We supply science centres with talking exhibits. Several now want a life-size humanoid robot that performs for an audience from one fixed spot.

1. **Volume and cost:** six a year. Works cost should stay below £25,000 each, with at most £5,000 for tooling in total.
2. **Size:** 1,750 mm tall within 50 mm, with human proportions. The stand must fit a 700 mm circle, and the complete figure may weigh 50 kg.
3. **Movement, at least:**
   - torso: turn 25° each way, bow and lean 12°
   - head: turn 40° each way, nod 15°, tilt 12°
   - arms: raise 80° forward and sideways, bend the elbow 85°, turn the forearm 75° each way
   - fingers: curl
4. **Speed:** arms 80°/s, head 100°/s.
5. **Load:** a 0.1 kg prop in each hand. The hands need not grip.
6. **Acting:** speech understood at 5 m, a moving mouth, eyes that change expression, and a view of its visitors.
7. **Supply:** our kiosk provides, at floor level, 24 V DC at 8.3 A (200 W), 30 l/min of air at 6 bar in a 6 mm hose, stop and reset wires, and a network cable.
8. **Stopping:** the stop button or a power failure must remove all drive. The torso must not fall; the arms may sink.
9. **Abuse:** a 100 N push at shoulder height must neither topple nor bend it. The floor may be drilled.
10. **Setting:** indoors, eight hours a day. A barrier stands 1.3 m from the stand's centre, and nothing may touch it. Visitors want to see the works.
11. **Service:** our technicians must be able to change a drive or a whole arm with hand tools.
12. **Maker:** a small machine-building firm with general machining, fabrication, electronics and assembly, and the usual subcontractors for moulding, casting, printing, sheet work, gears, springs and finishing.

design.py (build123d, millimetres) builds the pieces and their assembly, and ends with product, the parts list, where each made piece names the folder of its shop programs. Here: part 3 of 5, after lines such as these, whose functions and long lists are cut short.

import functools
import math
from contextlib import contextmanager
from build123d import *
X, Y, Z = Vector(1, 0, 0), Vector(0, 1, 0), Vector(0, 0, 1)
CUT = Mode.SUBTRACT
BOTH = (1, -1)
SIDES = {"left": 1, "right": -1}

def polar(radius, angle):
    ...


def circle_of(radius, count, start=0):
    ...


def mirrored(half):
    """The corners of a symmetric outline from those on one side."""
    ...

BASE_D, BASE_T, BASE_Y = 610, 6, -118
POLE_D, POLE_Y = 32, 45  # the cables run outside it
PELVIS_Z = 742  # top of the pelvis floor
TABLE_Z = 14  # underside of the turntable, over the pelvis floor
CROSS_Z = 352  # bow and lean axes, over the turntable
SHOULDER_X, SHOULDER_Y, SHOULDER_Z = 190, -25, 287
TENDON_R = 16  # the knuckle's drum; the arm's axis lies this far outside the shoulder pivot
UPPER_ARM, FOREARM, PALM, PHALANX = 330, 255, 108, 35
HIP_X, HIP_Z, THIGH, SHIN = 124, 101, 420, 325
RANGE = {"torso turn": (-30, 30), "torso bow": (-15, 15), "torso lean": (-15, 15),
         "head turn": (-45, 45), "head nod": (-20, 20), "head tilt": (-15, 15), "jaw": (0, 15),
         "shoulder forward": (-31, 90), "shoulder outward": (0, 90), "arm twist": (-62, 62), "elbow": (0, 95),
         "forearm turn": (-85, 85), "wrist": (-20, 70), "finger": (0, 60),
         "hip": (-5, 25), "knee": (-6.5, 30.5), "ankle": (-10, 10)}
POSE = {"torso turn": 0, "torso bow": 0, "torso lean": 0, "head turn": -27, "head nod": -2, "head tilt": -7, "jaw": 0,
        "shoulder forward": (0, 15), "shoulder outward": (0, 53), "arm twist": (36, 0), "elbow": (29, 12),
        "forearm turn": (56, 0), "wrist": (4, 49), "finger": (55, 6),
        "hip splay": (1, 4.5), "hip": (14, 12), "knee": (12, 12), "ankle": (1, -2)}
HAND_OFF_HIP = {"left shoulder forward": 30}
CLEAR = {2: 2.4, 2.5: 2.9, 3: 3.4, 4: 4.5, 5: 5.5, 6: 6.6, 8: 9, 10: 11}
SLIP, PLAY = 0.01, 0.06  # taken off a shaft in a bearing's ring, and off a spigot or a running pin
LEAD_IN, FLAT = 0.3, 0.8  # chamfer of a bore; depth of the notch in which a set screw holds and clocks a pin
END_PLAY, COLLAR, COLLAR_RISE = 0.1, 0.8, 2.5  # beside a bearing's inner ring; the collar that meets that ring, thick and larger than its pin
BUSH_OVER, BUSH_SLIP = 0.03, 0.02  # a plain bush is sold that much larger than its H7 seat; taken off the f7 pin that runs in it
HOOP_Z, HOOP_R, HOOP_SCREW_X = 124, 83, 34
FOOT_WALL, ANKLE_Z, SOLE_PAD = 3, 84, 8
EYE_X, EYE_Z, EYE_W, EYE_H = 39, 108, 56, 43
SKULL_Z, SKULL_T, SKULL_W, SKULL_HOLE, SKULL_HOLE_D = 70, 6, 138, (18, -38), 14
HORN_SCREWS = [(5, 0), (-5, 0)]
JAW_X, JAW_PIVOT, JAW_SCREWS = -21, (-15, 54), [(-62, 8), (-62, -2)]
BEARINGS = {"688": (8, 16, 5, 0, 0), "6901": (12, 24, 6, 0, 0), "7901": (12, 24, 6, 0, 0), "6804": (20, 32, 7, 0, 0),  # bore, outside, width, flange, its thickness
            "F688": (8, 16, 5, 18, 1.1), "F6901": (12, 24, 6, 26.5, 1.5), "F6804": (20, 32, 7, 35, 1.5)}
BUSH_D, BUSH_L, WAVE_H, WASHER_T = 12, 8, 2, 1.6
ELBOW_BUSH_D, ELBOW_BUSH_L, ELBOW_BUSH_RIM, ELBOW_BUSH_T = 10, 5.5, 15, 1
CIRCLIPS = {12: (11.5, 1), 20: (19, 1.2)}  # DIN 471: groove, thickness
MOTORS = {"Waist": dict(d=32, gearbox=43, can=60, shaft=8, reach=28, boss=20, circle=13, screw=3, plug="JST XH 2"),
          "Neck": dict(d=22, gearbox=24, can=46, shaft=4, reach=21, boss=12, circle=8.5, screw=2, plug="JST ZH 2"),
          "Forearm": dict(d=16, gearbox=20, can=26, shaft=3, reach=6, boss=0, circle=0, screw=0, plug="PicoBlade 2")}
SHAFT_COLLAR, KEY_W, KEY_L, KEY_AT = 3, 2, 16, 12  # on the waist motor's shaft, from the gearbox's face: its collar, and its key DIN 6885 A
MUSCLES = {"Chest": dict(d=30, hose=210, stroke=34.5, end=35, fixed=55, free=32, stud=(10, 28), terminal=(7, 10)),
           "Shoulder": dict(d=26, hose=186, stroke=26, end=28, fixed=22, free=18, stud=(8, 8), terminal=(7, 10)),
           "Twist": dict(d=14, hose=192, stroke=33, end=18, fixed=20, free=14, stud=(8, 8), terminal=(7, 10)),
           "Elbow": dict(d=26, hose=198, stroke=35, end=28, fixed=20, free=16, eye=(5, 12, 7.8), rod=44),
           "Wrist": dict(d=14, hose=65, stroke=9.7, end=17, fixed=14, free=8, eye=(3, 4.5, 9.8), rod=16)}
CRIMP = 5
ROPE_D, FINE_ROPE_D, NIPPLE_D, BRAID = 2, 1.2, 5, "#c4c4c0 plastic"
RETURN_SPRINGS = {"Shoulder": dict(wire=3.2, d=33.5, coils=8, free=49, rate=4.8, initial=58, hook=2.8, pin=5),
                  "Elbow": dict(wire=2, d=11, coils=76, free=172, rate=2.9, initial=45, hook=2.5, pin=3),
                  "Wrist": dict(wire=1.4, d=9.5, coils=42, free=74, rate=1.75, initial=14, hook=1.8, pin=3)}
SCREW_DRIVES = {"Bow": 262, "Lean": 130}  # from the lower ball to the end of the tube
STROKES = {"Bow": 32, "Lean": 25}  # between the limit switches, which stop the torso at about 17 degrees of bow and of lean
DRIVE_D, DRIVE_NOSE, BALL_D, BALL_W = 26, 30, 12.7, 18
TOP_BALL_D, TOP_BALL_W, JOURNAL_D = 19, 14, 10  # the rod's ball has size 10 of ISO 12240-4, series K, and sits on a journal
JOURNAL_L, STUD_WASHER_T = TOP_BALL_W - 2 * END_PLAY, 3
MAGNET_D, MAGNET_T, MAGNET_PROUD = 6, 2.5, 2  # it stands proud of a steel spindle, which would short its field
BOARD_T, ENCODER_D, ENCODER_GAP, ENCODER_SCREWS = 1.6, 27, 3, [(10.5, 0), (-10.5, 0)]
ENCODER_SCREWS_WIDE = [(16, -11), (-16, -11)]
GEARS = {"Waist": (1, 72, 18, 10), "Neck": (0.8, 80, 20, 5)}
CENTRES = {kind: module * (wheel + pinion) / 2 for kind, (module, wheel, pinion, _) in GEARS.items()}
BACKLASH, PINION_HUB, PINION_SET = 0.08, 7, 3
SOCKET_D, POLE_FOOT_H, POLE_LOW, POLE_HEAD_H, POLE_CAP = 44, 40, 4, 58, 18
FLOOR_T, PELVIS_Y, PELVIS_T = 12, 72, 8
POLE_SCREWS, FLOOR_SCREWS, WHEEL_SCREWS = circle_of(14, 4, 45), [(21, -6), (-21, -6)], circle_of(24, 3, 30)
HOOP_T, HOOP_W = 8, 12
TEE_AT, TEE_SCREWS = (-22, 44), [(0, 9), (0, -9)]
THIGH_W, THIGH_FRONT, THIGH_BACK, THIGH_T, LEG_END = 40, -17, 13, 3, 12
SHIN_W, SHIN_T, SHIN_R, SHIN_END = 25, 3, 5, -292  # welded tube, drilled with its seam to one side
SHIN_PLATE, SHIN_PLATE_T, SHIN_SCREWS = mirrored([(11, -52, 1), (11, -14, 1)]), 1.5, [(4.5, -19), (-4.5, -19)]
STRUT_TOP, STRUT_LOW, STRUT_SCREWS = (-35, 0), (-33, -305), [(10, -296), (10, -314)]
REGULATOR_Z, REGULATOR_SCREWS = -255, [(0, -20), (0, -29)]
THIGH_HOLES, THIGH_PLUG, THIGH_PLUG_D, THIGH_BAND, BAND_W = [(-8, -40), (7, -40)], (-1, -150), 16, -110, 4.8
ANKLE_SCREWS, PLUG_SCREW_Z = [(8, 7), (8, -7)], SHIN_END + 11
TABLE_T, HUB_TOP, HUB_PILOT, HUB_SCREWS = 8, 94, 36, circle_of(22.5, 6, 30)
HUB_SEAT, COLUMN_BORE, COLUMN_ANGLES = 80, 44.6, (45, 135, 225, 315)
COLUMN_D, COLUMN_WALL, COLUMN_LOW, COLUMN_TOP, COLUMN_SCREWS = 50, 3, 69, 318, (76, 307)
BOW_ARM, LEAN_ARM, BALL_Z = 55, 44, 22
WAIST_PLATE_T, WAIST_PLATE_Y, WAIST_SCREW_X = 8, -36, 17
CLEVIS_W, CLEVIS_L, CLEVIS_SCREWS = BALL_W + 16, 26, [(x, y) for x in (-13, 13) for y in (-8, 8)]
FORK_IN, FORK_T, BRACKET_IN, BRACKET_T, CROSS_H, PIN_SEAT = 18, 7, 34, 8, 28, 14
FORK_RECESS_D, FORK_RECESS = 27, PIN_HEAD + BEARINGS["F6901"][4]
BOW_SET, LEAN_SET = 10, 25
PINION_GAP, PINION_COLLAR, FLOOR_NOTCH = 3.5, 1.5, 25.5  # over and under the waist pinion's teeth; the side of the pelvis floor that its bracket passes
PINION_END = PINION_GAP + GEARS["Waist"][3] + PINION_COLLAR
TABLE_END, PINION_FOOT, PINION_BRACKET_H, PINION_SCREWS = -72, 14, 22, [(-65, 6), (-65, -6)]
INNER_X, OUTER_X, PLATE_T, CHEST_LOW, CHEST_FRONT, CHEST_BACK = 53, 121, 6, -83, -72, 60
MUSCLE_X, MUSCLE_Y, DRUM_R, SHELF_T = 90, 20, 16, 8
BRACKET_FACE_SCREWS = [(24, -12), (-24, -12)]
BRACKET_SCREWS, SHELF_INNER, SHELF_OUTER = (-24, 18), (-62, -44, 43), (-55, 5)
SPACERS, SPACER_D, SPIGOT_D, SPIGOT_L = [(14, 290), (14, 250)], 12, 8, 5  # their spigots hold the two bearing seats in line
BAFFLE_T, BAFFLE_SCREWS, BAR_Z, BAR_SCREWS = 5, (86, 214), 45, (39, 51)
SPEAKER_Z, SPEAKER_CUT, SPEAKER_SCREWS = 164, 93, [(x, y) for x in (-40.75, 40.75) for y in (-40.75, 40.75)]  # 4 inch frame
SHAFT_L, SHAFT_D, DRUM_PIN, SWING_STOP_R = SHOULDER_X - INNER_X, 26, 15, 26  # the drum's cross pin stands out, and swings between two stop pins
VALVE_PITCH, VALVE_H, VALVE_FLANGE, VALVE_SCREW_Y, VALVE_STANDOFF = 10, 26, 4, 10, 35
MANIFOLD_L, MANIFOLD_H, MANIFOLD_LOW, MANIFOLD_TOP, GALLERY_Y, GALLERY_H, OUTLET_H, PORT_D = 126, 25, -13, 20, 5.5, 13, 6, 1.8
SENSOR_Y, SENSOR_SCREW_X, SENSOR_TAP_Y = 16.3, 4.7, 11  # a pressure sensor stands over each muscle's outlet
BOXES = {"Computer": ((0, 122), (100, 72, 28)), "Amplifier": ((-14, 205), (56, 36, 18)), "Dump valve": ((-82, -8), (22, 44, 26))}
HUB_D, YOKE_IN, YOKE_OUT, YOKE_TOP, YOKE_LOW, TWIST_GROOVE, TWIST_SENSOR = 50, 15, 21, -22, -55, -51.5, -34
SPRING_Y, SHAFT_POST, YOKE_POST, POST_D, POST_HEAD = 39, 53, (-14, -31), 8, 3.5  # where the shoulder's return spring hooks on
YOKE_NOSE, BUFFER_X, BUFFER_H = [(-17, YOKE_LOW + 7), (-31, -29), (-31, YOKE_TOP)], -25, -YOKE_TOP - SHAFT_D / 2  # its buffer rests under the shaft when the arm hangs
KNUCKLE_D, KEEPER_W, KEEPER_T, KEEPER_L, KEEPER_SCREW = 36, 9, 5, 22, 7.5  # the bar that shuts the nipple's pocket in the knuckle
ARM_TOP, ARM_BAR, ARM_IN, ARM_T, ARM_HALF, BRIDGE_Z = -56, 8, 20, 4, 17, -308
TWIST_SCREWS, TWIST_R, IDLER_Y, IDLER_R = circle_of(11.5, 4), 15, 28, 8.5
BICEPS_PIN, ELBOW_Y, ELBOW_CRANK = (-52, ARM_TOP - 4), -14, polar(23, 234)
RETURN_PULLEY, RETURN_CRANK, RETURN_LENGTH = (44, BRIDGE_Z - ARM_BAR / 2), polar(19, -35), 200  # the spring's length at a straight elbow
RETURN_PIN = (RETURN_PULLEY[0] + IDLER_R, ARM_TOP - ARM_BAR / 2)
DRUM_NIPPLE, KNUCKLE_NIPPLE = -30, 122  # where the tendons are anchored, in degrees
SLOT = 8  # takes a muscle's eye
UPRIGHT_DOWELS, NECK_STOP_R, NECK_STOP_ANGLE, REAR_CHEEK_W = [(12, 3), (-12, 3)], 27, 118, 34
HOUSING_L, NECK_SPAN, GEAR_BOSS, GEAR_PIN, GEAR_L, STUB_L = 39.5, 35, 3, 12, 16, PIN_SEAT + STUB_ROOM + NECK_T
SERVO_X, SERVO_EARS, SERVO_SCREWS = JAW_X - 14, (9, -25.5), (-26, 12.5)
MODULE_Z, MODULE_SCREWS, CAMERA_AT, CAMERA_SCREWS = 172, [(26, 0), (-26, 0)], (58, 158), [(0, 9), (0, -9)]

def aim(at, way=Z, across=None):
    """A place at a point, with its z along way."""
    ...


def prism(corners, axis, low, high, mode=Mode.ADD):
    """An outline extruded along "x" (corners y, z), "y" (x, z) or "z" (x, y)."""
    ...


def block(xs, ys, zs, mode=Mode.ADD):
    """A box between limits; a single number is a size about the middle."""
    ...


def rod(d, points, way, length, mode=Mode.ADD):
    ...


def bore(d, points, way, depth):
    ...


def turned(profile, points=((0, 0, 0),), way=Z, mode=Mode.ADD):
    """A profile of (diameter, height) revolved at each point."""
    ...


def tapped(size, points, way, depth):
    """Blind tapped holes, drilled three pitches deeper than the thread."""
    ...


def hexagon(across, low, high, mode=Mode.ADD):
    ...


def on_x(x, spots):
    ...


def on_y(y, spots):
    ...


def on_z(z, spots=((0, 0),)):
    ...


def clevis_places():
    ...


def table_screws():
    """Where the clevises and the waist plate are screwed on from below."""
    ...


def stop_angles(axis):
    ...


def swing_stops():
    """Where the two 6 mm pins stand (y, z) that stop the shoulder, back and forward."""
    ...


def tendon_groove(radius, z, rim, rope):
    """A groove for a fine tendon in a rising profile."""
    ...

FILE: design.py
def make_servo_bracket():
    y, z = JAW_PIVOT
    with BuildPart() as bracket:
        prism([(-16, -6, 3), (32, -6, 3), (32, SKULL_Z - z), (-16, SKULL_Z - z)], "x", -6, 0)
        block((-6, 0), (-6.7, 23.2), 13.4, CUT)
        bore(2, [(0, -ear, 0) for ear in SERVO_EARS], -X, 6)
        tapped(3, [(-3, screw - y, SKULL_Z - z) for screw in SERVO_SCREWS], -Z, 7)
    return bracket.part


def make_jaw_lever():
    y, z = JAW_PIVOT
    with BuildPart() as lever:
        prism([(10, -9, 7), (10, 9, 7), (-26, 7, 20), (-52, -32, 20), (-52, -61, 3), (-42, -61, 3), (-42, -34, 14), (-22, -7, 14)], "x", 0, 3)
        bore(CLEAR[2], on_x(0, HORN_SCREWS), X, 3)
        bore(CLEAR[3], [(0, u - y, v - z) for u, v in JAW_SCREWS], X, 3)
    return lever.part


# ---------------------------------------------------------------- bought parts

def shank(size, length):
    return [(0, -length), (0.76 * size, -length), (size, 0.12 * size - length)]


def make_cap_screw(size, length):
    head, key = {2: (3.8, 1.5), 2.5: (4.5, 2), 3: (5.5, 2.5), 4: (7, 3), 5: (8.5, 4), 6: (10, 5), 8: (13, 6)}[size]
    with BuildPart() as screw:
        turned([*shank(size, length), (size, 0), (head, 0), (head, 0.9 * size), (0.9 * head, size), (0, size)])
        hexagon(key, 0.45 * size, size, CUT)
    return screw.part


def make_button_screw(size, length):
    with BuildPart() as screw:
        turned([*shank(size, length), (size, 0), (1.9 * size, 0), (1.75 * size, 0.22 * size), (0.8 * size, 0.55 * size), (0, 0.55 * size)])
        hexagon(0.62 * size, 0.2 * size, size, CUT)
    return screw.part


def make_flat_screw(size, length):
    with BuildPart() as screw:
        turned([*shank(size, length), (size, -0.62 * size), (2.24 * size, 0), (0, 0)])
        hexagon(0.64 * size, -0.44 * size, 0, CUT)
    return screw.part


def make_set_screw(size, length):
    with BuildPart() as screw:
        turned([*shank(size, length), (size, 0), (0, 0)])
        hexagon(size / 2, -0.4 * size, 0, CUT)
    return screw.part


def make_tapping_screw():
    with BuildPart() as screw:
        turned([(0, -9.5), (0.6, -9.5), (2.9, -7.2), (2.9, 0), (5.5, 0), (5.5, 1.4), (3.6, 2.4), (0, 2.4)])
        block(3, 0.7, (1.1, 3), CUT)
        block(0.7, 3, (1.1, 3), CUT)
    return screw.part


def make_shoulder_screw():
    with BuildPart() as screw:
        turned([*shank(5, 9.5), (5, 0), (5.98, 0), (5.98, SLOT), (10, SLOT), (10, SLOT + 4.5), (0, SLOT + 4.5)])
        hexagon(3, SLOT + 2, SLOT + 5, CUT)
    return screw.part


def make_dowel(d, length):
    with BuildPart() as dowel:
        turned([(0, 0), (d - 0.6, 0), (d, 0.3), (d, length - 0.3), (d - 0.6, length), (0, length)])
    return dowel.part


def make_spring_pin(d, length):
    """ISO 8752, as fitted; free, it is 0.4 larger."""
    half = length / 2
    with BuildPart() as pin:
        turned([(0.6 * d, -half), (d - 0.6, -half), (d, 0.6 - half), (d, half - 0.6), (d - 0.6, half), (0.6 * d, half)])
        block(0.12 * d, (0, d), length, CUT)
    return pin.part


def make_nut(size, across, high, collar=0):
    with BuildPart() as nut:
        hexagon(across, 0, high)
        if collar:
            turned([(0, high), (0.94 * across, high), (0.8 * across, collar), (0, collar)])
        bore(size, on_z(0), Z, 20)
    return nut.part


def make_ring(inside, outside, high):
    with BuildPart() as ring:
        turned([(inside, 0), (outside, 0), (outside, high), (inside, high)])
    return ring.part


def make_standoff(size, length):
    with BuildPart() as standoff:
        hexagon({3: 5.5, 4: 7}[size], 0, length)
        turned([*shank(size, 6), (size, 0), (0, 0)])
        bore(size, on_z(length), -Z, min(length - 1, 10))
    return standoff.part


def make_pillar():
    with BuildPart() as pillar:
        hexagon(5.5, 0, VALVE_STANDOFF)
        for z, way in ((0, Z), (VALVE_STANDOFF, -Z)):
            bore(3, on_z(z), way, 10)
    return pillar.part


def make_circlip(shaft):
    root, thick = CIRCLIPS[shaft]
    with BuildPart() as clip:
        rod(1.25 * root, on_z(0), Z, thick)
        block(7, (root / 2 - 1, root / 2 + 3.2), (0, thick))
        bore(root, on_z(0), Z, thick)
        bore(1.5, [(s * 2, root / 2 + 1.6, 0) for s in BOTH], Z, thick)
        block(1, (0, root), (0, thick), CUT)
    return clip.part


def make_grommet(hole, depth):
    with BuildPart() as grommet:
        turned([(hole - 1.2, -depth), (hole - 0.2, -depth), (hole + 0.4, 1 - depth), (hole + 0.2, 0), (hole + 2.5, 0), (hole + 1.5, 1), (hole - 1.2, 1)])
    return grommet.part


def make_race(kind, outer):
    """One ring of a ball bearing. A flanged one has its flange below z = 0."""
    inside, outside, width, flange, lip = BEARINGS[kind]
    split, top = inside + 0.34 * (outside - inside) + 0.1 * outer, width - lip
    track = [(split, top), (split, top - width / 4), (split + width / 3, top - width / 2), (split, width / 4 - lip)]
    with BuildPart() as race:
        if outer:
            rim = [(flange, -lip), (flange, 0)] if flange else []
            turned([(split, -lip), *rim, (outside, 0), (outside, top - 0.2), (outside - 0.4, top), *track])
        else:
            turned([(split, -lip), (inside + 0.4, -lip), (inside, 0.2 - lip), (inside, top - 0.2), (inside + 0.4, top), *track])
    return race.part


def make_tendon_pulley():
    with BuildPart() as pulley:
        turned([(4, 0), (7, 0), (7, 0.5), (19, 0.5), *tendon_groove(IDLER_R, 3, 19, FINE_ROPE_D), (19, 5.5), (7, 5.5), (7, 6), (4, 6)])
    return pulley.part


def make_return_spring(kind, length):
    """Hooked on pins along x, at z = 0 and at length."""
    spring = RETURN_SPRINGS[kind]
    d, wire, hook, pin = (spring[key] for key in ("d", "wire", "hook", "pin"))
    neck = pin / 2 + hook + 1.5
    with BuildPart() as coils:
        turned([(hook, neck), (d - 2 * wire, neck), (d, neck + wire), (d, length - neck - wire), (d - 2 * wire, length - neck), (hook, length - neck),
                (d - 2 * wire, length - neck - 2 * wire), (d - 2 * wire, neck + 2 * wire)])
        for z, way in ((0, Z), (length, -Z)):
            rod(hook + 0.4, on_z(z), way, neck + 1)
            rod(pin + 2 * hook, [(-hook / 2, 0, z)], X, hook)
            bore(pin + 0.05, [(-hook, 0, z)], X, 2 * hook)
    return coils.part


def make_spring_post(length):
    """DIN 1469 C: the neck for the hook lies at z = 0."""
    neck, half = RETURN_SPRINGS["Shoulder"]["pin"], 1.7
    with BuildPart() as post:
        turned([(0, POST_HEAD - length), (POST_D - 1, POST_HEAD - length), (POST_D, POST_HEAD + 1 - length), (POST_D, -half), (neck, -half), (neck, half), (POST_D, half),
                (POST_D, POST_HEAD), (0, POST_HEAD)])
    return post.part


def make_buffer():
    with BuildPart() as buffer:
        turned([*shank(4, 6), (4, 0), (8, 0), (8, BUFFER_H, 1), (0, BUFFER_H)])
        hexagon(8, 0, 3)
    return buffer.part


def make_elbow_bush():
    """Its flange lies below z = 0."""
    d, end = ELBOW_BUSH_D + BUSH_OVER, ELBOW_BUSH_L - ELBOW_BUSH_T
    with BuildPart() as bush:
        turned([(8.03, -ELBOW_BUSH_T), (ELBOW_BUSH_RIM, -ELBOW_BUSH_T), (ELBOW_BUSH_RIM, 0), (d, 0), (d, end - 0.3), (9.6, end), (8.03, end)])
    return bush.part


def make_rope_fork():
    """The swaged fork at the end of a rope, with its pin along x."""
    with BuildPart() as fork:
        turned([(0, -12), (3, -12), (3, -8), (7, -7), (7, 3.5), (0, 3.5)])
        block(3.2, 8, (-5, 4), CUT)
        rod(RETURN_SPRINGS["Elbow"]["pin"], [(-4, 0, 0)], X, 8)
    return fork.part


def make_thigh_band():
    with BuildPart() as band:
        prism(mirrored([(THIGH_W / 2 + 1.2, THIGH_FRONT - 1.2, 1.2), (THIGH_W / 2 + 1.2, THIGH_BACK + 1.2, 1.2)]), "z", -BAND_W / 2, BAND_W / 2)
        block(8, (THIGH_BACK, THIGH_BACK + 6), 8)
        block(THIGH_W, (THIGH_FRONT, THIGH_BACK), 8, CUT)
    return band.part


def make_blind_grommet():
    with BuildPart() as grommet:
        turned([(0, -THIGH_T - 2), (THIGH_PLUG_D - 1, -THIGH_T - 2), (THIGH_PLUG_D + 1, -THIGH_T), (THIGH_PLUG_D + 0.2, -THIGH_T), (THIGH_PLUG_D + 0.2, 0),
                (22, 0), (21, 2.5, 2), (0, 4)])
    return grommet.part


def make_gearbox(kind):
    motor = MOTORS[kind]
    with BuildPart() as gearbox:
        rod(motor["d"] - 0.04, on_z(0), -Z, motor["gearbox"])
        if motor["screw"]:
            rod(motor["boss"], on_z(0), Z, 2)
            bore(motor["screw"], on_z(0, circle_of(motor["circle"], 4, 45)), -Z, 5)
        bore(motor["shaft"] + 0.1, on_z(3), -Z, 11)
    return gearbox.part


def make_motor(kind):
    motor = MOTORS[kind]
    with BuildPart() as can:
        rod(motor["d"] - 0.2, on_z(-motor["gearbox"]), -Z, motor["can"])
        chamfer(can.edges().sort_by(Axis.Z)[0], 0.8)
    return can.part


def make_motor_shaft(kind):
    d, reach = MOTORS[kind]["shaft"], MOTORS[kind]["reach"]
    with BuildPart() as shaft:
        rod(d - SLIP, on_z(-8), Z, reach + 8)
        if kind == "Waist":
            rod(d + COLLAR_RISE, on_z(SHAFT_COLLAR), -Z, COLLAR)
            prism(mirrored([(KEY_W / 2 - SLIP, KEY_AT + s * KEY_L / 2, 0.9) for s in (-1, 1)]), "x", 0, d / 2 + 0.4 * KEY_W)
        else:
            block((d / 2 - 0.5, d), d, (max(reach - 12, 1), reach), CUT)
    return shaft.part

def muscle_start(kind):
    """Where the hose begins, from the seat or the pin of the fixed end."""
    muscle = MUSCLES[kind]
    return muscle["fixed"] + (muscle["eye"][1] if "eye" in muscle else 0)


def muscle_length(kind):
    """From the fixed seat or pin to the tendon or the moving pin, stretched."""
    muscle = MUSCLES[kind]
    return muscle_start(kind) + muscle["hose"] + muscle["free"] + (muscle["rod"] if "rod" in muscle else muscle["terminal"][1])


def muscle_port(kind):
    """The mouth of the swivelling push-in port, which points along the muscle."""
    muscle = MUSCLES[kind]
    return Vector(0, muscle["end"] / 2 + 4.5, muscle_start(kind) - muscle["fixed"] / 2 + 9)


def eye(pin, z, way, neck, width=SLOT - 0.2):
    """An eye about x on a stem that runs neck along way."""
    rod(pin, on_z(z), way, neck)
    rod(2.4 * pin, [(-width / 2, 0, z)], X, width)
    bore(pin + 0.05, [(-width / 2, 0, z)], X, width)


def make_muscle_foot(kind):
    muscle, top = MUSCLES[kind], muscle_start(kind)
    d, low = muscle["end"], top - muscle["fixed"]
    with BuildPart() as foot:
        turned([(0, low), (d - 4, low), (d, low + 2), (d, top - 2), (muscle["d"], top), (muscle["d"], top - CRIMP), (0, top - CRIMP)])
        if "eye" in muscle:
            eye(muscle["eye"][0], 0, Z, low, muscle["eye"][2])
        else:
            turned([*shank(*muscle["stud"]), (muscle["stud"][0], 0), (0, 0)])
        rod(6.5, [muscle_port(kind)], -Z, 12)
        rod(5, [(0, d / 2 - 1, (low + top) / 2)], Y, 5.5)
    return foot.part


def make_muscle_membrane(kind):
    muscle = MUSCLES[kind]
    length = muscle["hose"] - muscle["stroke"]
    with BuildPart() as hose:
        rod(muscle["d"], on_z(muscle_start(kind) - CRIMP), Z, length + CRIMP)
        bore(muscle["d"] - 4, on_z(muscle_start(kind) - CRIMP), Z, length + CRIMP)
        bore(muscle["d"] - 1, on_z(muscle_start(kind) + length), -Z, muscle["stroke"] + 20)
    return hose.part


def make_muscle_tail(kind):
    muscle = MUSCLES[kind]
    with BuildPart() as tail:
        rod(muscle["d"] - 1.1, on_z(muscle_start(kind) + muscle["hose"] + CRIMP), -Z, muscle["stroke"] + 20 + CRIMP)
        bore(muscle["d"] - 4, on_z(muscle_start(kind)), Z, muscle["hose"] + CRIMP)
    return tail.part


def make_muscle_head(kind):
    muscle = MUSCLES[kind]
    d, low = muscle["end"], muscle_start(kind) + muscle["hose"]
    top = low + muscle["free"]
    with BuildPart() as head:
        turned([(0, low + CRIMP), (muscle["d"] - 1.1, low + CRIMP), (muscle["d"] - 1.1, low), (d, low + 2), (d, top - d / 6), (d / 2, top), (0, top)])
        if "rod" in muscle:
            eye(muscle["eye"][0], muscle_length(kind), -Z, muscle["rod"], muscle["eye"][2])
        else:
            hexagon(muscle["terminal"][0], top, muscle_length(kind))
    return head.part


def ball_eye(z, ball, d, width):
    rod(d, [(-width / 2, 0, z)], X, width)
    with Locations(aim((0, 0, z), X)):
        Sphere(ball / 2 + 0.03, mode=CUT)


def make_top_ball():
    with BuildPart() as ball:
        Sphere(TOP_BALL_D / 2)
        block(TOP_BALL_D + 1, TOP_BALL_D + 1, TOP_BALL_W, Mode.INTERSECT)
        Cylinder(JOURNAL_D / 2, TOP_BALL_W, mode=CUT)
    return ball.part


def make_drive_ball():
    with BuildPart() as ball:
        Sphere(BALL_D / 2)
        Cylinder(4.25, BALL_W)
        Cylinder(3.02, BALL_W, mode=CUT)
    return ball.part


def make_drive_foot():
    with BuildPart() as foot:
        turned([(0, 8), (5, 8), (5, 11), (8, 14), (DRIVE_D - 4, 15), (DRIVE_D, 17), (DRIVE_D, 50), (20, 50), (20, 58), (0, 58)])
        ball_eye(0, BALL_D, 20, 6)
    return foot.part


def make_drive_tube(kind):
    with BuildPart() as tube:
        rod(DRIVE_D, on_z(50), Z, SCREW_DRIVES[kind] - 50)
        bore(8.1, on_z(SCREW_DRIVES[kind]), -Z, 36)
        bore(20, on_z(SCREW_DRIVES[kind]), -Z, 10)
        bore(20, on_z(50), Z, 10)
    return tube.part


def make_drive_nose():
    with BuildPart() as nose:
        turned([(8.1, -8), (20, -8), (20, 0), (DRIVE_D, 0), (DRIVE_D, DRIVE_NOSE - 8, 8), (15, DRIVE_NOSE), (8.1, DRIVE_NOSE)])
    return nose.part


def make_drive_rod(kind):
    top = CROSS_Z - BALL_Z
    with BuildPart() as push_rod:
        turned([(0, SCREW_DRIVES[kind] - 20), (8, SCREW_DRIVES[kind] - 20), (8, top - 16), (6.5, top - 11), (0, top - 11)])
        ball_eye(top, TOP_BALL_D, 26, 7)
    return push_rod.part


def make_air_spring_barrel():
    with BuildPart() as barrel:
        turned([(0, 17), (20, 17), (24, 20), (24, 38), (20, 38), (20, 180), (24, 180), (24, 196), (14, 198), (14, 206), (6.1, 206), (6.1, 130), (0, 130)])
        eye(6, 0, Z, 17)
        rod(7, [(10, 0, 188)], X, 7)
        rod(8, [(17, 0, 193)], -Z, 17)  # swivel port
    return barrel.part


def make_air_spring_rod():
    with BuildPart() as piston_rod:
        eye(6, 0, -Z, 145)
    return piston_rod.part


def make_regulator():
    with BuildPart() as regulator:
        block((0, 2), 20, (-34, -12))
        block((0, 30), 20, (-14, -12))
        block((8, 30), 22, (-12, 10))
        turned([(0, 10), (17, 10), (17, 16), (22, 16), (22, 58, 3), (0, 58)], [(19, 0, 0)])
        rod(8, [(19, -19, 0)], Y, 38)
        bore(CLEAR[3], on_x(0, REGULATOR_SCREWS), X, 2)
    return regulator.part


def make_air_cross():
    with BuildPart() as cross:
        block(14, 26, (0, 14))
        rod(10, [(-10, -20, 7)], Y, 40)
        rod(8, [(-26, 0, 7)], X, 42)
        bore(CLEAR[3], on_z(0, TEE_SCREWS), Z, 14)
    return cross.part


def make_finger_cylinder():
    with BuildPart() as cylinder:
        turned([(3.1, 5), (6, 5), (6, 0), (11, 0), (11, -27), (3.5, -28), (3.5, -31), (0, -31), (0, -20), (3.1, -20)])
    return cylinder.part


def make_finger_rod():
    with BuildPart() as piston_rod:
        turned([(0, -5), (3, -5), (3, 20), (4.5, 20), (4.5, 24), (0, 24)])
    return piston_rod.part


def make_valve():
    """At rest: the supply port is shut, and the middle port is open to the exhaust."""
    width = VALVE_PITCH - 0.2
    with BuildPart() as valve:
        block(width, 2 * VALVE_SCREW_Y + 4.5, (0, VALVE_FLANGE))
        block(width, 15, (0, VALVE_H))
        rod(1, [(s * 1.27, 0, VALVE_H) for s in BOTH], Z, 1.9)
        bore(PORT_D, [(0, k * GALLERY_Y, 0) for k in (-1, 0, 1)], Z, 5)
        block(2, (-1, GALLERY_Y + 1), (3.5, 5.5), CUT)
        bore(2.2, [(0, s * VALVE_SCREW_Y, 0) for s in BOTH], Z, VALVE_FLANGE)
    return valve.part


def make_pressure_sensor():
    with BuildPart() as sensor:
        block(2 * SENSOR_SCREW_X + 3.8, 7.4, (0, VALVE_FLANGE))
        block(5.4, 7.4, (0, VALVE_H))
        rod(1, [(0, k * 2.54, VALVE_H) for k in (-1, 0, 1)], Z, 1.9)
        bore(PORT_D, on_z(0), Z, 5)
        bore(2.2, [(s * SENSOR_SCREW_X, 0, 0) for s in BOTH], Z, VALVE_FLANGE)
    return sensor.part


def make_silencer():
    with BuildPart() as silencer:
        add(make_port_plug())
        bore(3, on_z(-4), Z, 8)
    return silencer.part


def make_outlet_fitting():
    with BuildPart() as fitting:
        turned([*shank(5, 4), (5, 0), (7, 0), (7, 11), (0, 11)])
        hexagon(8, 0, 4)
        bore(2, on_z(-4), Z, 15)
    return fitting.part


def make_supply_elbow():
    with BuildPart() as elbow:
        turned([*shank(6, 4.5), (6, 0), (9, 0), (9, 11), (0, 11)])
        hexagon(10, 0, 4)
        rod(11, [(-5, 0, 11)], X, 20)
        bore(3.5, on_z(-5), Z, 16)
        bore(4, [(-2, 0, 11)], X, 17)
    return elbow.part


def make_port_plug():
    with BuildPart() as plug:
        turned([*shank(6, 4), (6, 0), (0, 0)])
        hexagon(8, 0, 3)
    return plug.part


def make_box(name):
    """A cased unit with a fixing lug above and below."""
    wide, high, deep = BOXES[name][1]
    with BuildPart() as box:
        block(wide, high, (0, deep))
        fillet(box.edges().filter_by(Axis.Z), 2)
        block(14, high + 18, (0, 2))
        bore(CLEAR[3], [(0, s * (high / 2 + 5), 0) for s in BOTH], Z, 2)
        for x in range(-40, 41, 8) if name == "Computer" else ():
            block((x - 2, x + 2), high, (deep - 3, deep), CUT)
    return box.part


def make_loudspeaker():
    with BuildPart() as speaker:
        prism(mirrored([(51, -51, 12), (51, 51, 12)]), "z", 0, 4)
        turned([(0, -37), (60, -37), (60, -21), (92, 0), (0, 0)])
        turned([(0, -5), (14, -6, 12), (26, -13), (80, 1), (88, 4), (0, 4)], mode=CUT)
        bore(CLEAR[4], on_z(0, SPEAKER_SCREWS), Z, 4)
    return speaker.part


def make_servo():
    with BuildPart() as servo:
        block((-23, 6.5), 13, (-20, 7))
        block((-28, 11.5), 13, (0, 2))
        rod(12, on_z(7), Z, 2.5)
        bore(5.1, on_z(4), Z, 6)
        bore(CLEAR[2], [(x, 0, 0) for x in SERVO_EARS], Z, 2)
    return servo.part


def make_servo_horn():
    with BuildPart() as horn:
        turned([(0, 4), (5, 4), (5, 10.5), (14, 10.5), (14, 14), (0, 14)])
        bore(2, on_z(14, HORN_SCREWS), -Z, 3.5)
    return horn.part


def make_eye_screen():
    with BuildPart() as screen:
        block(EYE_W, EYE_H, (0, 6))
        block(45, 34, (5, 6), CUT)
        block(14, 6, (-3, 0))
    return screen.part


def make_eye_glass():
    with BuildPart() as glass:
        block(45, 34, (5, 5.8))
    return glass.part


def make_eye_module():
    with BuildPart() as module:
        prism(mirrored([(38, -28, 8), (38, 36, 32)]), "z", 6, 6 + BOARD_T)
        rod(6, on_z(0, MODULE_SCREWS), Z, 6)
        bore(3, on_z(0, MODULE_SCREWS), Z, 6)
        block(36, (-19, 11), (0, 6))  # sockets
        for x, y, side in ((0, 4, 17), (-22, -12, 11), (22, -12, 11), (-16, 20, 7), (17, 18, 8)):
            block((x - side / 2, x + side / 2), (y - side / 2, y + side / 2), (7, 9.5))
    return module.part


def make_camera():
    with BuildPart() as camera:
        prism(mirrored([(16, -14, 4), (16, 14, 4)]), "z", 0, 13)
        turned([(0, 13), (14, 13), (14, 18), (9, 18), (7, 16), (0, 16)])
        bore(3, on_z(0, CAMERA_SCREWS), Z, 6)
    return camera.part


# ---------------------------------------------------------------- putting it together

PLACES, BODIES, JOINS, JOINTS, ORDER = {}, {"stand": []}, [], [], [[]]
LOOPS, COUPLES, DRIVES, STOPS, SPRINGS, TENDONS, TOOLS, HARNESSES = [], [], [], [], [], [], [], []
LINKS, ENDS, SPRING_LENGTHS = {}, {}, {}


class Link:
    """A body of the robot, and the frame in which its pieces are placed."""

    def __init__(self, body, frame=Location()):
        self.body, self.frame = body, frame

    def moved(self, place):
        return Link(self.body, self.frame * place)

    def seen_as(self, other):
        """This body in the other's frame."""
        return Link(self.body, other.frame)

    def at(self, *point):
        return [round(v, 4) for v in (self.frame * Pos(Vector(*point))).position]

    def way(self, direction):
        return [round(v, 7) for v in (self.frame * Pos(Vector(direction).normalized())).position - self.frame.position]

    def via(self, point, direction):
        return [self.body, self.at(point), self.way(direction)]

    def place(self, piece, place=Location()):
        PLACES.setdefault(piece, []).append(self.frame * place)
        BODIES[self.body].append(name := f"{piece}-{len(PLACES[piece])}")
        return name

    def step(self, copies, come, travel=60):
        ORDER[-1].append({"put": list(copies), "from": self.way(come), "travel": travel})
        return copies

    def put(self, piece, place=Location(), come=Z, travel=60):
        return self.step([self.place(piece, place)], come, travel)[0]

    def fit(self, piece, points, way, travel=30):
        """Screws, nuts or pins at the points, with their z toward way, from where they come."""
        return self.step([self.place(piece, aim(p, way)) for p in points], way, travel)

    @contextmanager
    def aside(self, name, come, travel):
        """What is put inside is built on the bench, and then fitted as one."""
        ORDER.append([])
        yield
        steps = ORDER.pop()
        ORDER[-1].append({"group": name, "steps": steps})
        self.step(["@" + name], come, travel)

    def joint(self, name, kind, at, axis, span, frame=Location(), **words):
        JOINTS.append({"name": name, "type": kind, "on": self.body, "moves": name, "at": self.at(at), "axis": self.way(axis),
                       **({"range": span} if span else {}), **words})
        BODIES[name], LINKS[name] = [], Link(name, self.frame * frame)
        return LINKS[name]

    def hinge(self, axis_name, at, axis, side="", name=None, share=1, **words):
        angle = share * (POSE[axis_name][side == "right"] if side else POSE[axis_name])
        frame = Pos(Vector(at)) * Location((0, 0, 0), tuple(axis), angle)
        return self.joint(f"{side} {name or axis_name}".strip(), "hinge", at, axis, [share * v - angle for v in RANGE[axis_name]], frame, **words)

    def local(self, point):
        return (self.frame.inverse() * Pos(*point)).position


def bearing(kind, link, shaft, seat, at, way):
    """A ball bearing pressed along way into the copy seat; its inner ring turns with the link shaft."""
    rings = [link.place(f"Bearing {kind} outer", aim(at, way)), shaft.seen_as(link).place(f"Bearing {kind} inner", aim(at, way))]
    JOINS.append([rings[0], seat, "press"])
    return link.step(rings, -way, 8 if kind.startswith("F") else 90)


def dowel(link, size, seat, at, way):
    """A dowel pin driven along way until it is flush at the point."""
    pin = link.put(f"Dowel {size}", aim(at, way), -way, int(size.partition("x")[2]) + 12)
    JOINS.append([pin, seat, "press"])
    return pin


def circlip(link, shaft, copy, z):
    JOINS.append([link.put(f"Circlip {shaft}", Pos(0, 0, z), travel=50), copy, "snap"])


def encoder_board(name, face):
    ENDS[name + " encoder"] = {"board": face.put("Encoder board", travel=12), "ref": "J1"}
    face.fit("Cap screw M2x4", on_z(BOARD_T, ENCODER_SCREWS), Z, 8)


def encoder(link, shaft, pin, name, at, way, lead, bridged=False):
    """A magnet in the end of the copy pin, and the board that reads it; its plug points along lead."""
    face = link.moved(aim(at, way, lead.cross(way)))
    JOINS.append([shaft.seen_as(face).put("Magnet", Pos(0, 0, -MAGNET_T), travel=12), pin, "glue"])
    face.put("Encoder bridge" if bridged else "Encoder mount", travel=12)
    if bridged:
        face.fit("Cap screw M2x8", [(x, -y, ENCODER_GAP) for x, y in ENCODER_SCREWS_WIDE], Z, 12)
        encoder_board(name, face.moved(Pos(0, 0, ENCODER_GAP)))
    else:
        ENDS[name + " encoder"] = {"board": face.put("Encoder board", Pos(0, 0, ENCODER_GAP), travel=12), "ref": "J1"}
        face.fit("Cap screw M2x8", on_z(ENCODER_GAP + BOARD_T, ENCODER_SCREWS), Z, 12)


def drive(joint, by, rated, peak, speed, brake=False):
    DRIVES.append({"joint": joint, "by": list(by), "rated": rated, "peak": peak, "speed": speed, "brake": brake})


def stop(link, angle, *between):
    """Two copies that meet when the arm's joint that carries the link stands at this angle."""
    side, _, axis = link.body.partition(" ")
    STOPS.append({"joint": link.body, "at": angle - POSE[axis][side == "right"], "between": list(between)})


def lead(name, link, copy, at, out, by="lead", **words):
    ENDS[name] = {"on": copy, "by": by, "at": link.at(at), "out": link.way(out), **words}


def geared(joint, kind, face, gear_link, plate, gap, screw, rating, gear=None):
    """A gearmotor on the frame face, behind a plate, the gear on the frame gear_link, and the pinion that meshes with it."""
    motor, (_, wheel, teeth, width) = MOTORS[kind], GEARS[kind]
    hinge = next(j for j in JOINTS if j["name"] == joint)
    to_pinion, to_gear = gear_link.local(face.at(0, 0, 0)), face.local(gear_link.at(0, 0, 0))
    same_way = round(Vector(face.way(Z)).dot(Vector(gear_link.way(Z))))
    spin = math.degrees(math.atan2(to_gear.Y, to_gear.X) + same_way * math.atan2(to_pinion.Y, to_pinion.X) * wheel / teeth) + 180 / teeth
    rotor = face.joint(joint + " pinion", "hinge", (0, 0, 0), Z, None, Rot(0, 0, spin))
    unit = face.step([face.place(f"{kind} gearbox"), face.place(f"{kind} motor"), rotor.place(f"{kind} motor shaft")], -Z, 100)
    face.fit(screw, on_z(plate, circle_of(motor["circle"], 4, 45)), Z, 15)
    if not gear:
        with gear_link.aside(joint + " gear", Z, 60):
            gear = gear_link.put(f"{kind} gear")
            for s in BOTH[:1] if joint == "head turn" else BOTH:
                JOINS.append([gear_link.fit("Stop pin", on_z(GEAR_BOSS + width - 6, [polar(NECK_STOP_R, s * NECK_STOP_ANGLE)]), Z)[0], gear, "press"])
        JOINS.append([gear_link.fit("Spring pin", on_z(GEAR_PIN), X, 40)[0], gear, "press"])
    pinion = rotor.put(f"{kind} pinion", Pos(0, 0, plate + gap), travel=25)
    if kind == "Neck":
        rotor.fit(f"Set screw M{PINION_SET}x4", [(motor["shaft"] / 2 + 3.5, 0, plate + gap + width + PINION_HUB / 2)], X, 8)
    ratio = wheel / teeth * round(Vector(face.way(Z)).dot(Vector(hinge["axis"]))) * (1 if face.body == joint else -1)
    COUPLES.append({"follows": rotor.body, "drive": joint, "ratio": ratio, "between": [pinion, gear]})
    drive(joint, unit[::2], *rating)
    lead(joint + " motor", face, unit[1], (0, motor["d"] / 2, 5 - motor["gearbox"] - motor["can"]), Y, motor["plug"], row=face.way(X))


def muscle(name, kind, seat, shortened, come):
    """An air muscle along the z of seat. Gives its moving link, with the origin at its tip, and its fixed and moving copies."""
    span = [-shortened, MUSCLES[kind]["stroke"] - shortened]
    head = seat.joint(name + " muscle", "slide", (0, 0, muscle_start(kind)), -Z, span, Pos(0, 0, -shortened))
    unit = [seat.place(f"{kind} muscle foot"), seat.place(f"{kind} muscle membrane"), head.place(f"{kind} muscle tail"), head.place(f"{kind} muscle head")]
    seat.step(unit, come, 29)
    JOINS.extend([[unit[1], unit[0], "crimp"], [unit[2], unit[3], "crimp"]])
    lead(name + " muscle", seat, unit[0], muscle_port(kind), Z, by="fitting")
    return head.moved(Pos(0, 0, muscle_length(kind))), unit


def swung(name, link, pin, crank_link, crank):
    """A link on a pin along x that points at a crank pin."""
    reach = link.local(crank_link.at(0, *crank)) - Vector(0, *pin)
    return link.joint(name, "hinge", (0, *pin), X, None, aim((0, *pin), reach, X if reach.Z > 0 else -X)), reach.length


def pinned_muscle(kind, link, pin, lever, crank, come):
    """A muscle with an eye at each end, from a pin of the link to a crank pin of the lever. Gives its copies."""
    seat, length = swung(lever.body + " muscle pin", link, pin, lever, crank)
    tip, unit = muscle(lever.body, kind, seat, muscle_length(kind) - length, come)
    LOOPS.append({"between": [tip.body, lever.body], "at": tip.at(0, 0, 0), "axis": tip.way(X)})
    return unit


def return_spring(kind, side, link, start, other, end, across):
    """Places a spring from a pin of the link to a pin of the other; the pins lie along across."""
    reach = link.local(other.at(end)) - Vector(start)
    SPRING_LENGTHS[kind, side] = reach.length
    copy = link.place(f"{kind} spring {side}", aim(start, reach, across))
    SPRINGS.append({"copy": copy, "from": [link.body, link.at(start)], "to": [other.body, other.at(end)]})
    return copy


def rope_to_crank(elbow):
    """The elbow's return rope, from where it meets its pulley to the crank pin: its length, and the angle at which it leaves the pulley."""
    reach = Vector(RETURN_CRANK).rotate(Axis.Z, -elbow) + Vector(ELBOW_Y, -UPPER_ARM) - Vector(RETURN_PULLEY)
    leaves = math.atan2(reach.Y, reach.X) + math.acos(IDLER_R / reach.length)
    return math.sqrt(reach.length ** 2 - IDLER_R ** 2) - IDLER_R * leaves, math.degrees(leaves)


def elbow_return(arm, forearm, side):
    """A spring behind the upper arm straightens the elbow, by a rope under a pulley."""
    angle, most = POSE["elbow"][side == "right"], RANGE["elbow"][1]
    rate, leaves = (rope_to_crank(most)[0] - rope_to_crank(0)[0]) / most, rope_to_crank(angle)[1]
    at = Vector(0, *RETURN_PIN) - Z * (RETURN_LENGTH + rate * angle)
    hook = arm.joint(forearm.body + " spring", "slide", at, -Z, [-rate * angle, rate * (most - angle)], Pos(at), slack=True)
    arm.step([return_spring("Elbow", side, arm, (0, *RETURN_PIN), hook, (0, 0, 0), X)], Y, 30)
    hook.put("Rope fork", come=Y, travel=30)
    COUPLES.append({"follows": hook.body, "drive": forearm.body, "ratio": rate, "cable": True})
    pulley = arm.moved(aim((0, *RETURN_PULLEY), -X, Y))
    wrap = [round_drum(pulley, IDLER_R, turn) for turn in (0, -leaves)]
    tendon(hook.via((0, 0, -12), -Z), *wrap, [forearm.body, forearm.at(0, *RETURN_CRANK), wrap[1][2]], d=FINE_ROPE_D)


def tendon_muscle(name, kind, seat, axis, side, radius, sense, come=Z):
    """A muscle whose tendon, on a drum, turns the joint the positive (sense 1) or the negative way."""
    angle, rate = POSE[axis][side == "right"], sense * math.radians(radius)
    tip, unit = muscle(f"{side} {name}", kind, seat, 0.2 + rate * (angle - RANGE[axis][sense < 0]), come)
    COUPLES.append({"follows": tip.body, "drive": f"{side} {axis}", "ratio": rate, "cable": True})
    return tip, unit


def tendon(*through, d=ROPE_D, finish="stainless steel"):
    TENDONS.append({"d": d, "finish": finish, "through": list(through)})


def round_drum(link, radius, angle):
    """A tendon's point on a drum about the link's z, running the positive way."""
    return link.via((*polar(radius, angle), 0), (*polar(1, angle + 90), 0))


def nipple(link, radius, angle):
    """A tendon's nipple in its pocket in a drum about the link's z."""
    link.fit("Drum nipple", [(*polar(radius - 3.5, angle), 0)], Vector(polar(1, angle)), 8)


def reeve(drum, yoke, arm, muscle_end):
    """The outward tendon's nipple goes up through the twist shaft and round the knuckle into its pocket, while the limp muscle is pushed down."""
    angle, under = 180 - KNUCKLE_NIPPLE, ARM_TOP - ARM_BAR - 9
    nipple(drum, TENDON_R, angle)
    beyond = SIDES[yoke.body.partition(" ")[0]] * (KNUCKLE_D / 2 + 6)
    points = [drum.at(*polar(radius, angle), 0) for radius in (TENDON_R - 1, HUB_D / 2 + 5)]
    points += [yoke.at(beyond, 0, z) for z in (20, -10)] + [arm.at(0, 0, -15), arm.at(0, 0, under), arm.at(0, -25, under)]
    ORDER[-1][-1] = {"put": ORDER[-1][-1]["put"], "path": [list(Vector(b) - Vector(a)) for a, b in zip(points, points[1:])] + [list(Vector(arm.way(beyond * X)) * 60)],
                     "aside": {copy: list(Vector(arm.way(-Z)) * 10) for copy in muscle_end}}


def build_stand():
    stand = Link("stand")
    base = stand.put("Base plate", Pos(0, BASE_Y, 0))
    pole = stand.moved(Pos(0, POLE_Y, 0))
    stack = [base, pole.put("Pole foot"), pole.put("Pole", Pos(0, 0, POLE_LOW)), pole.put("Pole head", Pos(0, 0, PELVIS_Z - FLOOR_T))]
    JOINS.extend([upper, lower, "weld"] for lower, upper in zip(stack, stack[1:]))  # fillets of 3.5 mm all round, 309L wire, in a jig that clocks the head
    pelvis = LINKS["pelvis"] = stand.moved(Pos(0, 0, PELVIS_Z))
    floor = pelvis.put("Pelvis floor")
    pelvis.fit("Flat screw M6x20", [(x, POLE_Y + y, 0) for x, y in POLE_SCREWS], Z)
    dowel(pelvis, "8x32", floor, (0, POLE_Y, 32 - FLOOR_T), -Z)
    return pelvis


def screw_drive(kind, waist, top, across):
    """A motor-driven screw from a ball in a clevis on the turntable up to a ball on a journal of the link top."""
    joint, clevis = "torso " + kind.lower(), waist.moved(clevis_places()[kind])
    foot = clevis_places()[kind].position + Z * BALL_Z
    tube = waist.joint(joint + " drive", "ball", foot, Z, None, aim(foot, Z, across))
    ram = tube.joint(joint + " screw", "slide", (0, 0, SCREW_DRIVES[kind]), Z, [-STROKES[kind] / 2, STROKES[kind] / 2])
    ball = top.moved(aim((foot.X, foot.Y, 0), -X if kind == "Lean" else -Y))

    def retain():
        ball.fit("Large washer M4", on_z(TOP_BALL_W / 2), Z)
        ball.fit("Button screw M4x8", on_z(TOP_BALL_W / 2 + WASHER_T), Z)

    unit = [tube.place(f"{kind} drive tube"), ram.place(f"{kind} drive rod"), tube.place("Drive foot", Rot(0, 0, 90)), tube.place("Drive nose", Pos(0, 0, SCREW_DRIVES[kind])),
            waist.seen_as(tube).place("Drive ball", aim((0, 0, 0), Y)), ball.place("Drive top ball")]
    if kind == "Lean":
        with waist.aside("lean drive", across, 60):
            waist.step(unit, across)
            ball.put("Lean stud", Pos(0, 0, -TOP_BALL_W / 2), -Z)
            retain()
    else:
        waist.step(unit, across)
        retain()
    clevis.fit("Cap screw M6x45", [(CLEVIS_W / 2, 0, BALL_Z)], X, 46)
    clevis.put("Lock nut M6", aim((-CLEVIS_W / 2, 0, BALL_Z), -X), -X, 12)
    LOOPS.append({"between": [ram.body, top.body], "at": tube.at(0, 0, CROSS_Z - BALL_Z), "axis": tube.way(X), "type": "ball"})
    arm = math.hypot(foot.X, foot.Y)
    drive(joint, unit[:2], int(0.7 * arm), int(arm), int(math.degrees(18 / arm)), brake=True)  # 700 N at 18 mm/s, 1000 N at the current limit
    lead(joint + " motor", tube, unit[2], (0, DRIVE_D / 2, 38), Y, "JST XH 2", row=tube.way(X))


def build_waist(pelvis):
    gear = pelvis.put("Waist gear")
    spindle = pelvis.put("Turn spindle", Pos(0, 0, TABLE_Z))
    pelvis.fit("Cap screw M5x20", on_z(-FLOOR_T, WHEEL_SCREWS), -Z)
    pelvis.fit("Spindle washer", on_z(-FLOOR_T), -Z)
    pelvis.fit("Button screw M8x16", on_z(-FLOOR_T - 4), -Z)
    waist = pelvis.hinge("torso turn", (0, 0, TABLE_Z), Z, after=HAND_OFF_HIP)
    cross = waist.hinge("torso bow", (0, 0, CROSS_Z), X, after=HAND_OFF_HIP)
    chest = cross.hinge("torso lean", (0, 0, 0), Y, after=HAND_OFF_HIP)
    with waist.aside("turntable", Z, 130):
        waist.put("Turntable")
        hub = waist.put("Turn hub")
        waist.fit("Button screw M4x16", on_z(0, HUB_SCREWS), -Z)
        bearing("6804", waist, pelvis, hub, (0, 0, 0), Z)
        bearing("6804", waist, pelvis, hub, (0, 0, HUB_SEAT + 7), -Z)
        for place in clevis_places().values():
            waist.put("Drive clevis", place)
        waist.put("Waist plate", Pos(0, WAIST_PLATE_Y, 0))
        waist.fit("Button screw M4x16", table_screws(), -Z)
        geared("torso turn", "Waist", waist.moved(aim((-CENTRES["Waist"], 0, TABLE_T), -Z, -X)), pelvis, TABLE_T, PINION_GAP, "Button screw M3x12", (10, 14, 45), gear)
    with waist.aside("pinion bracket", -Z, 30):  # it finds its place on the shaft before it is screwed tight, and takes 265 N of the teeth's 414 N
        bearing("F688", waist, LINKS["torso turn pinion"], waist.put("Pinion bracket"), (-CENTRES["Waist"], 0, -PINION_END - BEARINGS["F688"][4]), -Z)
    waist.fit("Cap screw M5x30", on_z(-PINION_BRACKET_H, PINION_SCREWS), -Z, 40)
    pelvis.put("Wave spring", Pos(0, 0, TABLE_Z + HUB_SEAT + 7))  # preloads both bearings
    circlip(pelvis, 20, spindle, TABLE_Z + HUB_SEAT + 7 + WAVE_H)
    JOINS.append([pelvis.put("Magnet", Pos(0, 0, TABLE_Z + HUB_TOP - MAGNET_T)), spindle, "glue"])
    JOINS.append([waist.put("Hub cap", Pos(0, 0, HUB_TOP)), hub, "press"])
    encoder_board("torso turn", waist.moved(Pos(0, 0, HUB_TOP + ENCODER_GAP)))
    waist.put("Column", Pos(0, 0, COLUMN_LOW))
    top = waist.moved(Pos(0, 0, CROSS_Z))
    fork = top.put("Waist fork")
    for angle in COLUMN_ANGLES:
        waist.fit("Button screw M5x10", [(*polar(COLUMN_D / 2, angle), z) for z in COLUMN_SCREWS], (*polar(1, angle), 0), 12)
    for s in BOTH:
        bearing("F6901", top, cross, fork, (s * (FORK_IN + FORK_T - FORK_RECESS), 0, 0), -s * X)
    cross.put("Waist cross")
    pins = [cross.put("Bow pin", aim((s * (FORK_IN + FORK_T), 0, 0), s * X, Z), s * X, 30) for s in BOTH]
    encoder(top, cross, pins[1], "torso bow", (-FORK_IN - FORK_T, 0, 0), -X, -Z, bridged=True)
    pin = cross.put("Lean pin", aim((0, BRACKET_IN + BRACKET_T, 0), Y, Z), Y, 30)
    cross.put("Nose pin", aim((0, TOP_BALL_W / 2 - BOW_ARM, 0), -Y, Z), -Y, 30)
    cross.fit("Set screw M5x8", on_z(CROSS_H / 2 - FLAT, circle_of(BOW_SET, 2) + circle_of(LEAN_SET, 2, 90)), Z)
    for s in BOTH:
        with chest.aside(f"lean bracket {'rear' if s > 0 else 'front'}", s * Y, 30):
            bracket = chest.put("Lean bracket", Rot(0, 0, 90 - 90 * s) * Pos(0, BRACKET_IN, 0))
            bearing("F6901", chest, cross, bracket, (0, s * BRACKET_IN, 0), s * Y)
    chest.fit("Button screw M4x8", on_y(-BRACKET_IN - BRACKET_T, BRACKET_FACE_SCREWS), -Y)
    encoder(chest, cross, pin, "torso lean", (0, BRACKET_IN + BRACKET_T, 0), Y, -Z, bridged=True)
    screw_drive("Bow", waist, cross, -Y)
    screw_drive("Lean", waist, chest, X)
    return chest


def build_pelvis(pelvis):
    back = PELVIS_Y + PELVIS_T
    pelvis.put("Pelvis plate", Pos(0, PELVIS_Y, 0), Y)
    pelvis.fit("Cap screw M6x20", on_y(back, FLOOR_SCREWS), Y)
    pelvis.put("Pelvis hoop", Pos(0, 0, HOOP_Z), -Y, 160)
    pelvis.fit("Cap screw M4x16", [(s * (HOOP_R + HOOP_W / 2), back, HOOP_Z) for s in BOTH], Y)
    tee = pelvis.moved(aim((TEE_AT[0], back, TEE_AT[1]), Y, -X))
    cross = tee.put("Air cross")
    tee.fit("Cap screw M3x20", on_z(14, TEE_SCREWS), Z)
    for name, at, out in (("in", (-10, -20, 7), -Y), ("out", (-10, 20, 7), Y), ("left", (-26, 0, 7), -X), ("right", (16, 0, 7), X)):
        lead("cross " + name, tee, cross, at, out, "fitting")


def build_leg(pelvis, side):
    s, n = SIDES[side], 1 + (side == "right")
    hip = pelvis.moved(Pos(s * HIP_X, POLE_Y, HIP_Z) * Rot(0, -s * POSE["hip splay"][n - 1], 0))
    thigh = hip.hinge("hip", (0, 0, 0), -X, side, holds_by=[f"Thigh-{n}", f"Hip block-{n}"])
    lifted = {thigh.body: RANGE["hip"][1] - POSE["hip"][n - 1]}
    shin = thigh.hinge("knee", (0, 0, -THIGH), X, side, after=lifted, holds_by=[f"Knee washer-{2 * n}", f"Shin-{n}"])
    foot = shin.hinge("ankle", (0, 0, -SHIN), X, side, after=lifted, holds_by=[f"Ankle post-{n}", f"Ankle plug-{n}"])
    with hip.aside(side + " leg", s * X, 100):
        shin.put("Shin")
        shin.put("Shin plate", Pos(0, -SHIN_W / 2, 0), -Y)
        shin.fit("Button screw M3x6", on_y(-SHIN_W / 2 - SHIN_PLATE_T, SHIN_SCREWS), -Y)
        shin.put("Ankle plug", Pos(0, 0, -SHIN), -Z)
        shin.fit("Button screw M5x10", [(0, SHIN_W / 2, PLUG_SCREW_Z)], Y)
        foot.put("Ankle post", come=X)
        foot.fit("Cap screw M6x16", [(-SLOT / 2, 0, 0)], -X)
        foot.put(side.title() + " foot", Pos(0, 0, -ANKLE_Z), -Z, 110)
        foot.fit("Flat screw M4x16", on_z(-ANKLE_Z, ANKLE_SCREWS), -Z)
        for k in BOTH:
            thigh.fit("Knee washer", [(k * SHIN_W / 2, 0, -THIGH)], k * X)
        channel = thigh.put("Thigh", come=-Y)
        JOINS.append([thigh.put("Thigh band", Pos(0, 0, THIGH_BAND), Z, 130), channel, "tie"])
        JOINS.extend([thigh.fit("Blind grommet", on_x(k * THIGH_W / 2, [THIGH_PLUG]), k * X)[0], channel, "press"] for k in BOTH)
        thigh.fit("Cap screw M8x50", [(-s * THIGH_W / 2, 0, -THIGH)], -s * X, 60)
        thigh.fit("Lock nut M8", [(s * THIGH_W / 2, 0, -THIGH)], s * X)
        thigh.put("Strut foot", Pos(0, 0, STRUT_LOW[1]), -Y)
        thigh.fit("Button screw M4x10", on_y(THIGH_FRONT + THIGH_T, STRUT_SCREWS), Y)
        inner = thigh.moved(Pos(-s * THIGH_W / 2, 0, REGULATOR_Z) * Rot(0, 0, 90 + 90 * s))
        regulator = inner.put("Regulator", come=X)
        inner.fit("Button screw M3x6", on_x(2, REGULATOR_SCREWS), X)
        hip.put("Hip block", Rot(0, 90 - 90 * s, 0))
        thigh.fit("Cap screw M8x60", [(-s * THIGH_W / 2, 0, 0)], -s * X, 65)  # the hip bolts stand out past their nuts
        thigh.fit("Lock nut M8", [(s * THIGH_W / 2, 0, 0)], s * X)
        barrel, length = swung(side + " air spring pin", thigh, STRUT_LOW, hip, STRUT_TOP)
        ram = barrel.joint(side + " air spring", "slide", (0, 0, 200), Z, [275 - length, 325 - length], Pos(0, 0, length))
        unit = barrel.step([barrel.place("Air spring barrel", Rot(0, 0, 90 - 90 * s)), ram.place("Air spring rod")], -Y, 30)
        LOOPS.append({"between": [ram.body, hip.body], "at": ram.at(0, 0, 0), "axis": ram.way(X)})
        thigh.fit("Shoulder screw", on_x(SLOT / 2, [STRUT_LOW]), -X, 25)
        hip.fit("Shoulder screw", on_x(s * SLOT / 2, [STRUT_TOP]), -s * X, 25)
    hip.fit("Cap screw M8x20", [(0, PELVIS_Y + PELVIS_T - POLE_Y, 0)], Y)
    lead(side + " regulator in", thigh, regulator, (-s * (THIGH_W / 2 + 19), 19, REGULATOR_Z), Y, "fitting")
    lead(side + " regulator out", thigh, regulator, (-s * (THIGH_W / 2 + 19), -19, REGULATOR_Z), -Y, "fitting")
    lead(side + " air spring", barrel, unit[0], (s * 17, 0, 176), -Z, "fitting")


def plate_screws(chest, x, shelf, s):
    """Screws a chest plate to spacers and shelf, from its face at x."""
    chest.fit("Large washer M4", on_x(x, SPACERS), s * X)
    chest.fit("Button screw M4x12", on_x(x + s * WASHER_T, SPACERS), s * X)
    chest.fit("Button screw M4x16", [(x, y, CHEST_LOW + SHELF_T / 2) for y in shelf], s * X)

def build_chest(chest):
    for side, s in SIDES.items():
        out, face = s * X, s * (INNER_X + PLATE_T)
        shoulder = chest.hinge("shoulder forward", (s * SHOULDER_X, SHOULDER_Y, SHOULDER_Z), -X, side)
        axle = shoulder.moved(aim((-s * SHAFT_L, 0, 0), out, Y))
        with chest.aside(side + " chest side", out, 60):
            inner = chest.put("Inner plate", Pos(min(s * INNER_X, face), 0, 0))
            bearing("F6804", chest, shoulder, inner, (face, SHOULDER_Y, SHOULDER_Z), -out)
            stop_pins = [dowel(chest, "6x18", inner, at, out) for at in on_x(s * INNER_X, swing_stops())]
            chest.put("Muscle shelf", Pos(s * MUSCLE_X, 0, CHEST_LOW + SHELF_T / 2) * Rot(0, 90 - 90 * s, 0), out)
            chest.fit("Chest spacer", on_x(face, SPACERS), out)
            plate_screws(chest, s * INNER_X, SHELF_INNER, -s)
            chest.put("Drum guard", Pos(s * MUSCLE_X, 0, 0), out)
            chest.fit("Set screw M3x4", [(s * MUSCLE_X, SPACERS[0][0] + SPACER_D / 2 + 4, SPACERS[0][1])], Y)
        chest.fit("Cap screw M4x16", [(face, k * (BRACKET_IN + BRACKET_T / 2), z) for k in BOTH for z in BRACKET_SCREWS], out)
        if side == "left":
            chest.fit("Large washer M6", [(face, 0, 0)], X)
            chest.fit("Cap screw M6x12", [(face + STUD_WASHER_T, 0, 0)], X)
        fixed, turning = (link.moved(aim(at, -X, -Y)) for link, at in ((chest, (s * MUSCLE_X, SHOULDER_Y, SHOULDER_Z)), (shoulder, (s * (MUSCLE_X - SHOULDER_X), 0, 0))))
        with axle.aside(side + " drum", Z, 60):
            drum = axle.put("Shoulder drum")
            nipple(turning, DRUM_R, 90 + DRUM_NIPPLE)
        tips = []
        for name, k in (("shoulder back", -1), ("shoulder forward", 1)):
            at = (s * MUSCLE_X, SHOULDER_Y + k * MUSCLE_Y)
            seat = chest.moved(Pos(*at, CHEST_LOW + SHELF_T) * Rot(0, 0, -s * (60 if k < 0 else 30)))
            tip, unit = tendon_muscle(name, "Chest", seat, "shoulder forward", side, DRUM_R, k)
            chest.fit("Muscle nut", [(*at, CHEST_LOW)], -Z)
            tips.append(tip)
        drive(shoulder.body, unit[1:3], 8.4, 24, 90)
        tendon(tips[0].via((0, 0, 0), Z), round_drum(fixed, DRUM_R, 0), round_drum(fixed, DRUM_R, 25), round_drum(turning, DRUM_R, 90 + DRUM_NIPPLE))
        tendon(round_drum(turning, DRUM_R, 90 + DRUM_NIPPLE), round_drum(fixed, DRUM_R, 155), round_drum(fixed, DRUM_R, 180), tips[1].via((0, 0, 0), -Z))
        with chest.aside(side + " outer plate", out, 30):
            outer = chest.put("Outer plate", Pos(min(s * OUTER_X, s * (OUTER_X + PLATE_T)), 0, 0))
            bearing("F6804", chest, shoulder, outer, (s * OUTER_X, SHOULDER_Y, SHOULDER_Z), out)
        plate_screws(chest, s * (OUTER_X + PLATE_T), SHELF_OUTER, s)
        shaft = axle.put("Shoulder shaft", travel=90)
        cross_pin = dowel(axle, "6x45", drum, (0, s * 15, DRUM_PIN), -s * Y)
        for angle, pin in zip(stop_angles("shoulder forward"), stop_pins):
            stop(shoulder, angle, cross_pin, pin)
        encoder(chest, shoulder, shaft, shoulder.body, (s * INNER_X, SHOULDER_Y, SHOULDER_Z), -out, -Z, bridged=True)
        JOINS.append([shoulder.fit("Spring post 8x50", [(-s * SHAFT_POST, SPRING_Y, 0)], Y)[0], shaft, "press"])
    chest.put("Chest bar", Pos(0, CHEST_FRONT + 6, BAR_Z), -Y)
    for s in BOTH:
        chest.fit("Button screw M3x12", [(s * (INNER_X + PLATE_T), CHEST_FRONT + 6, z) for z in BAR_SCREWS], s * X, 15)
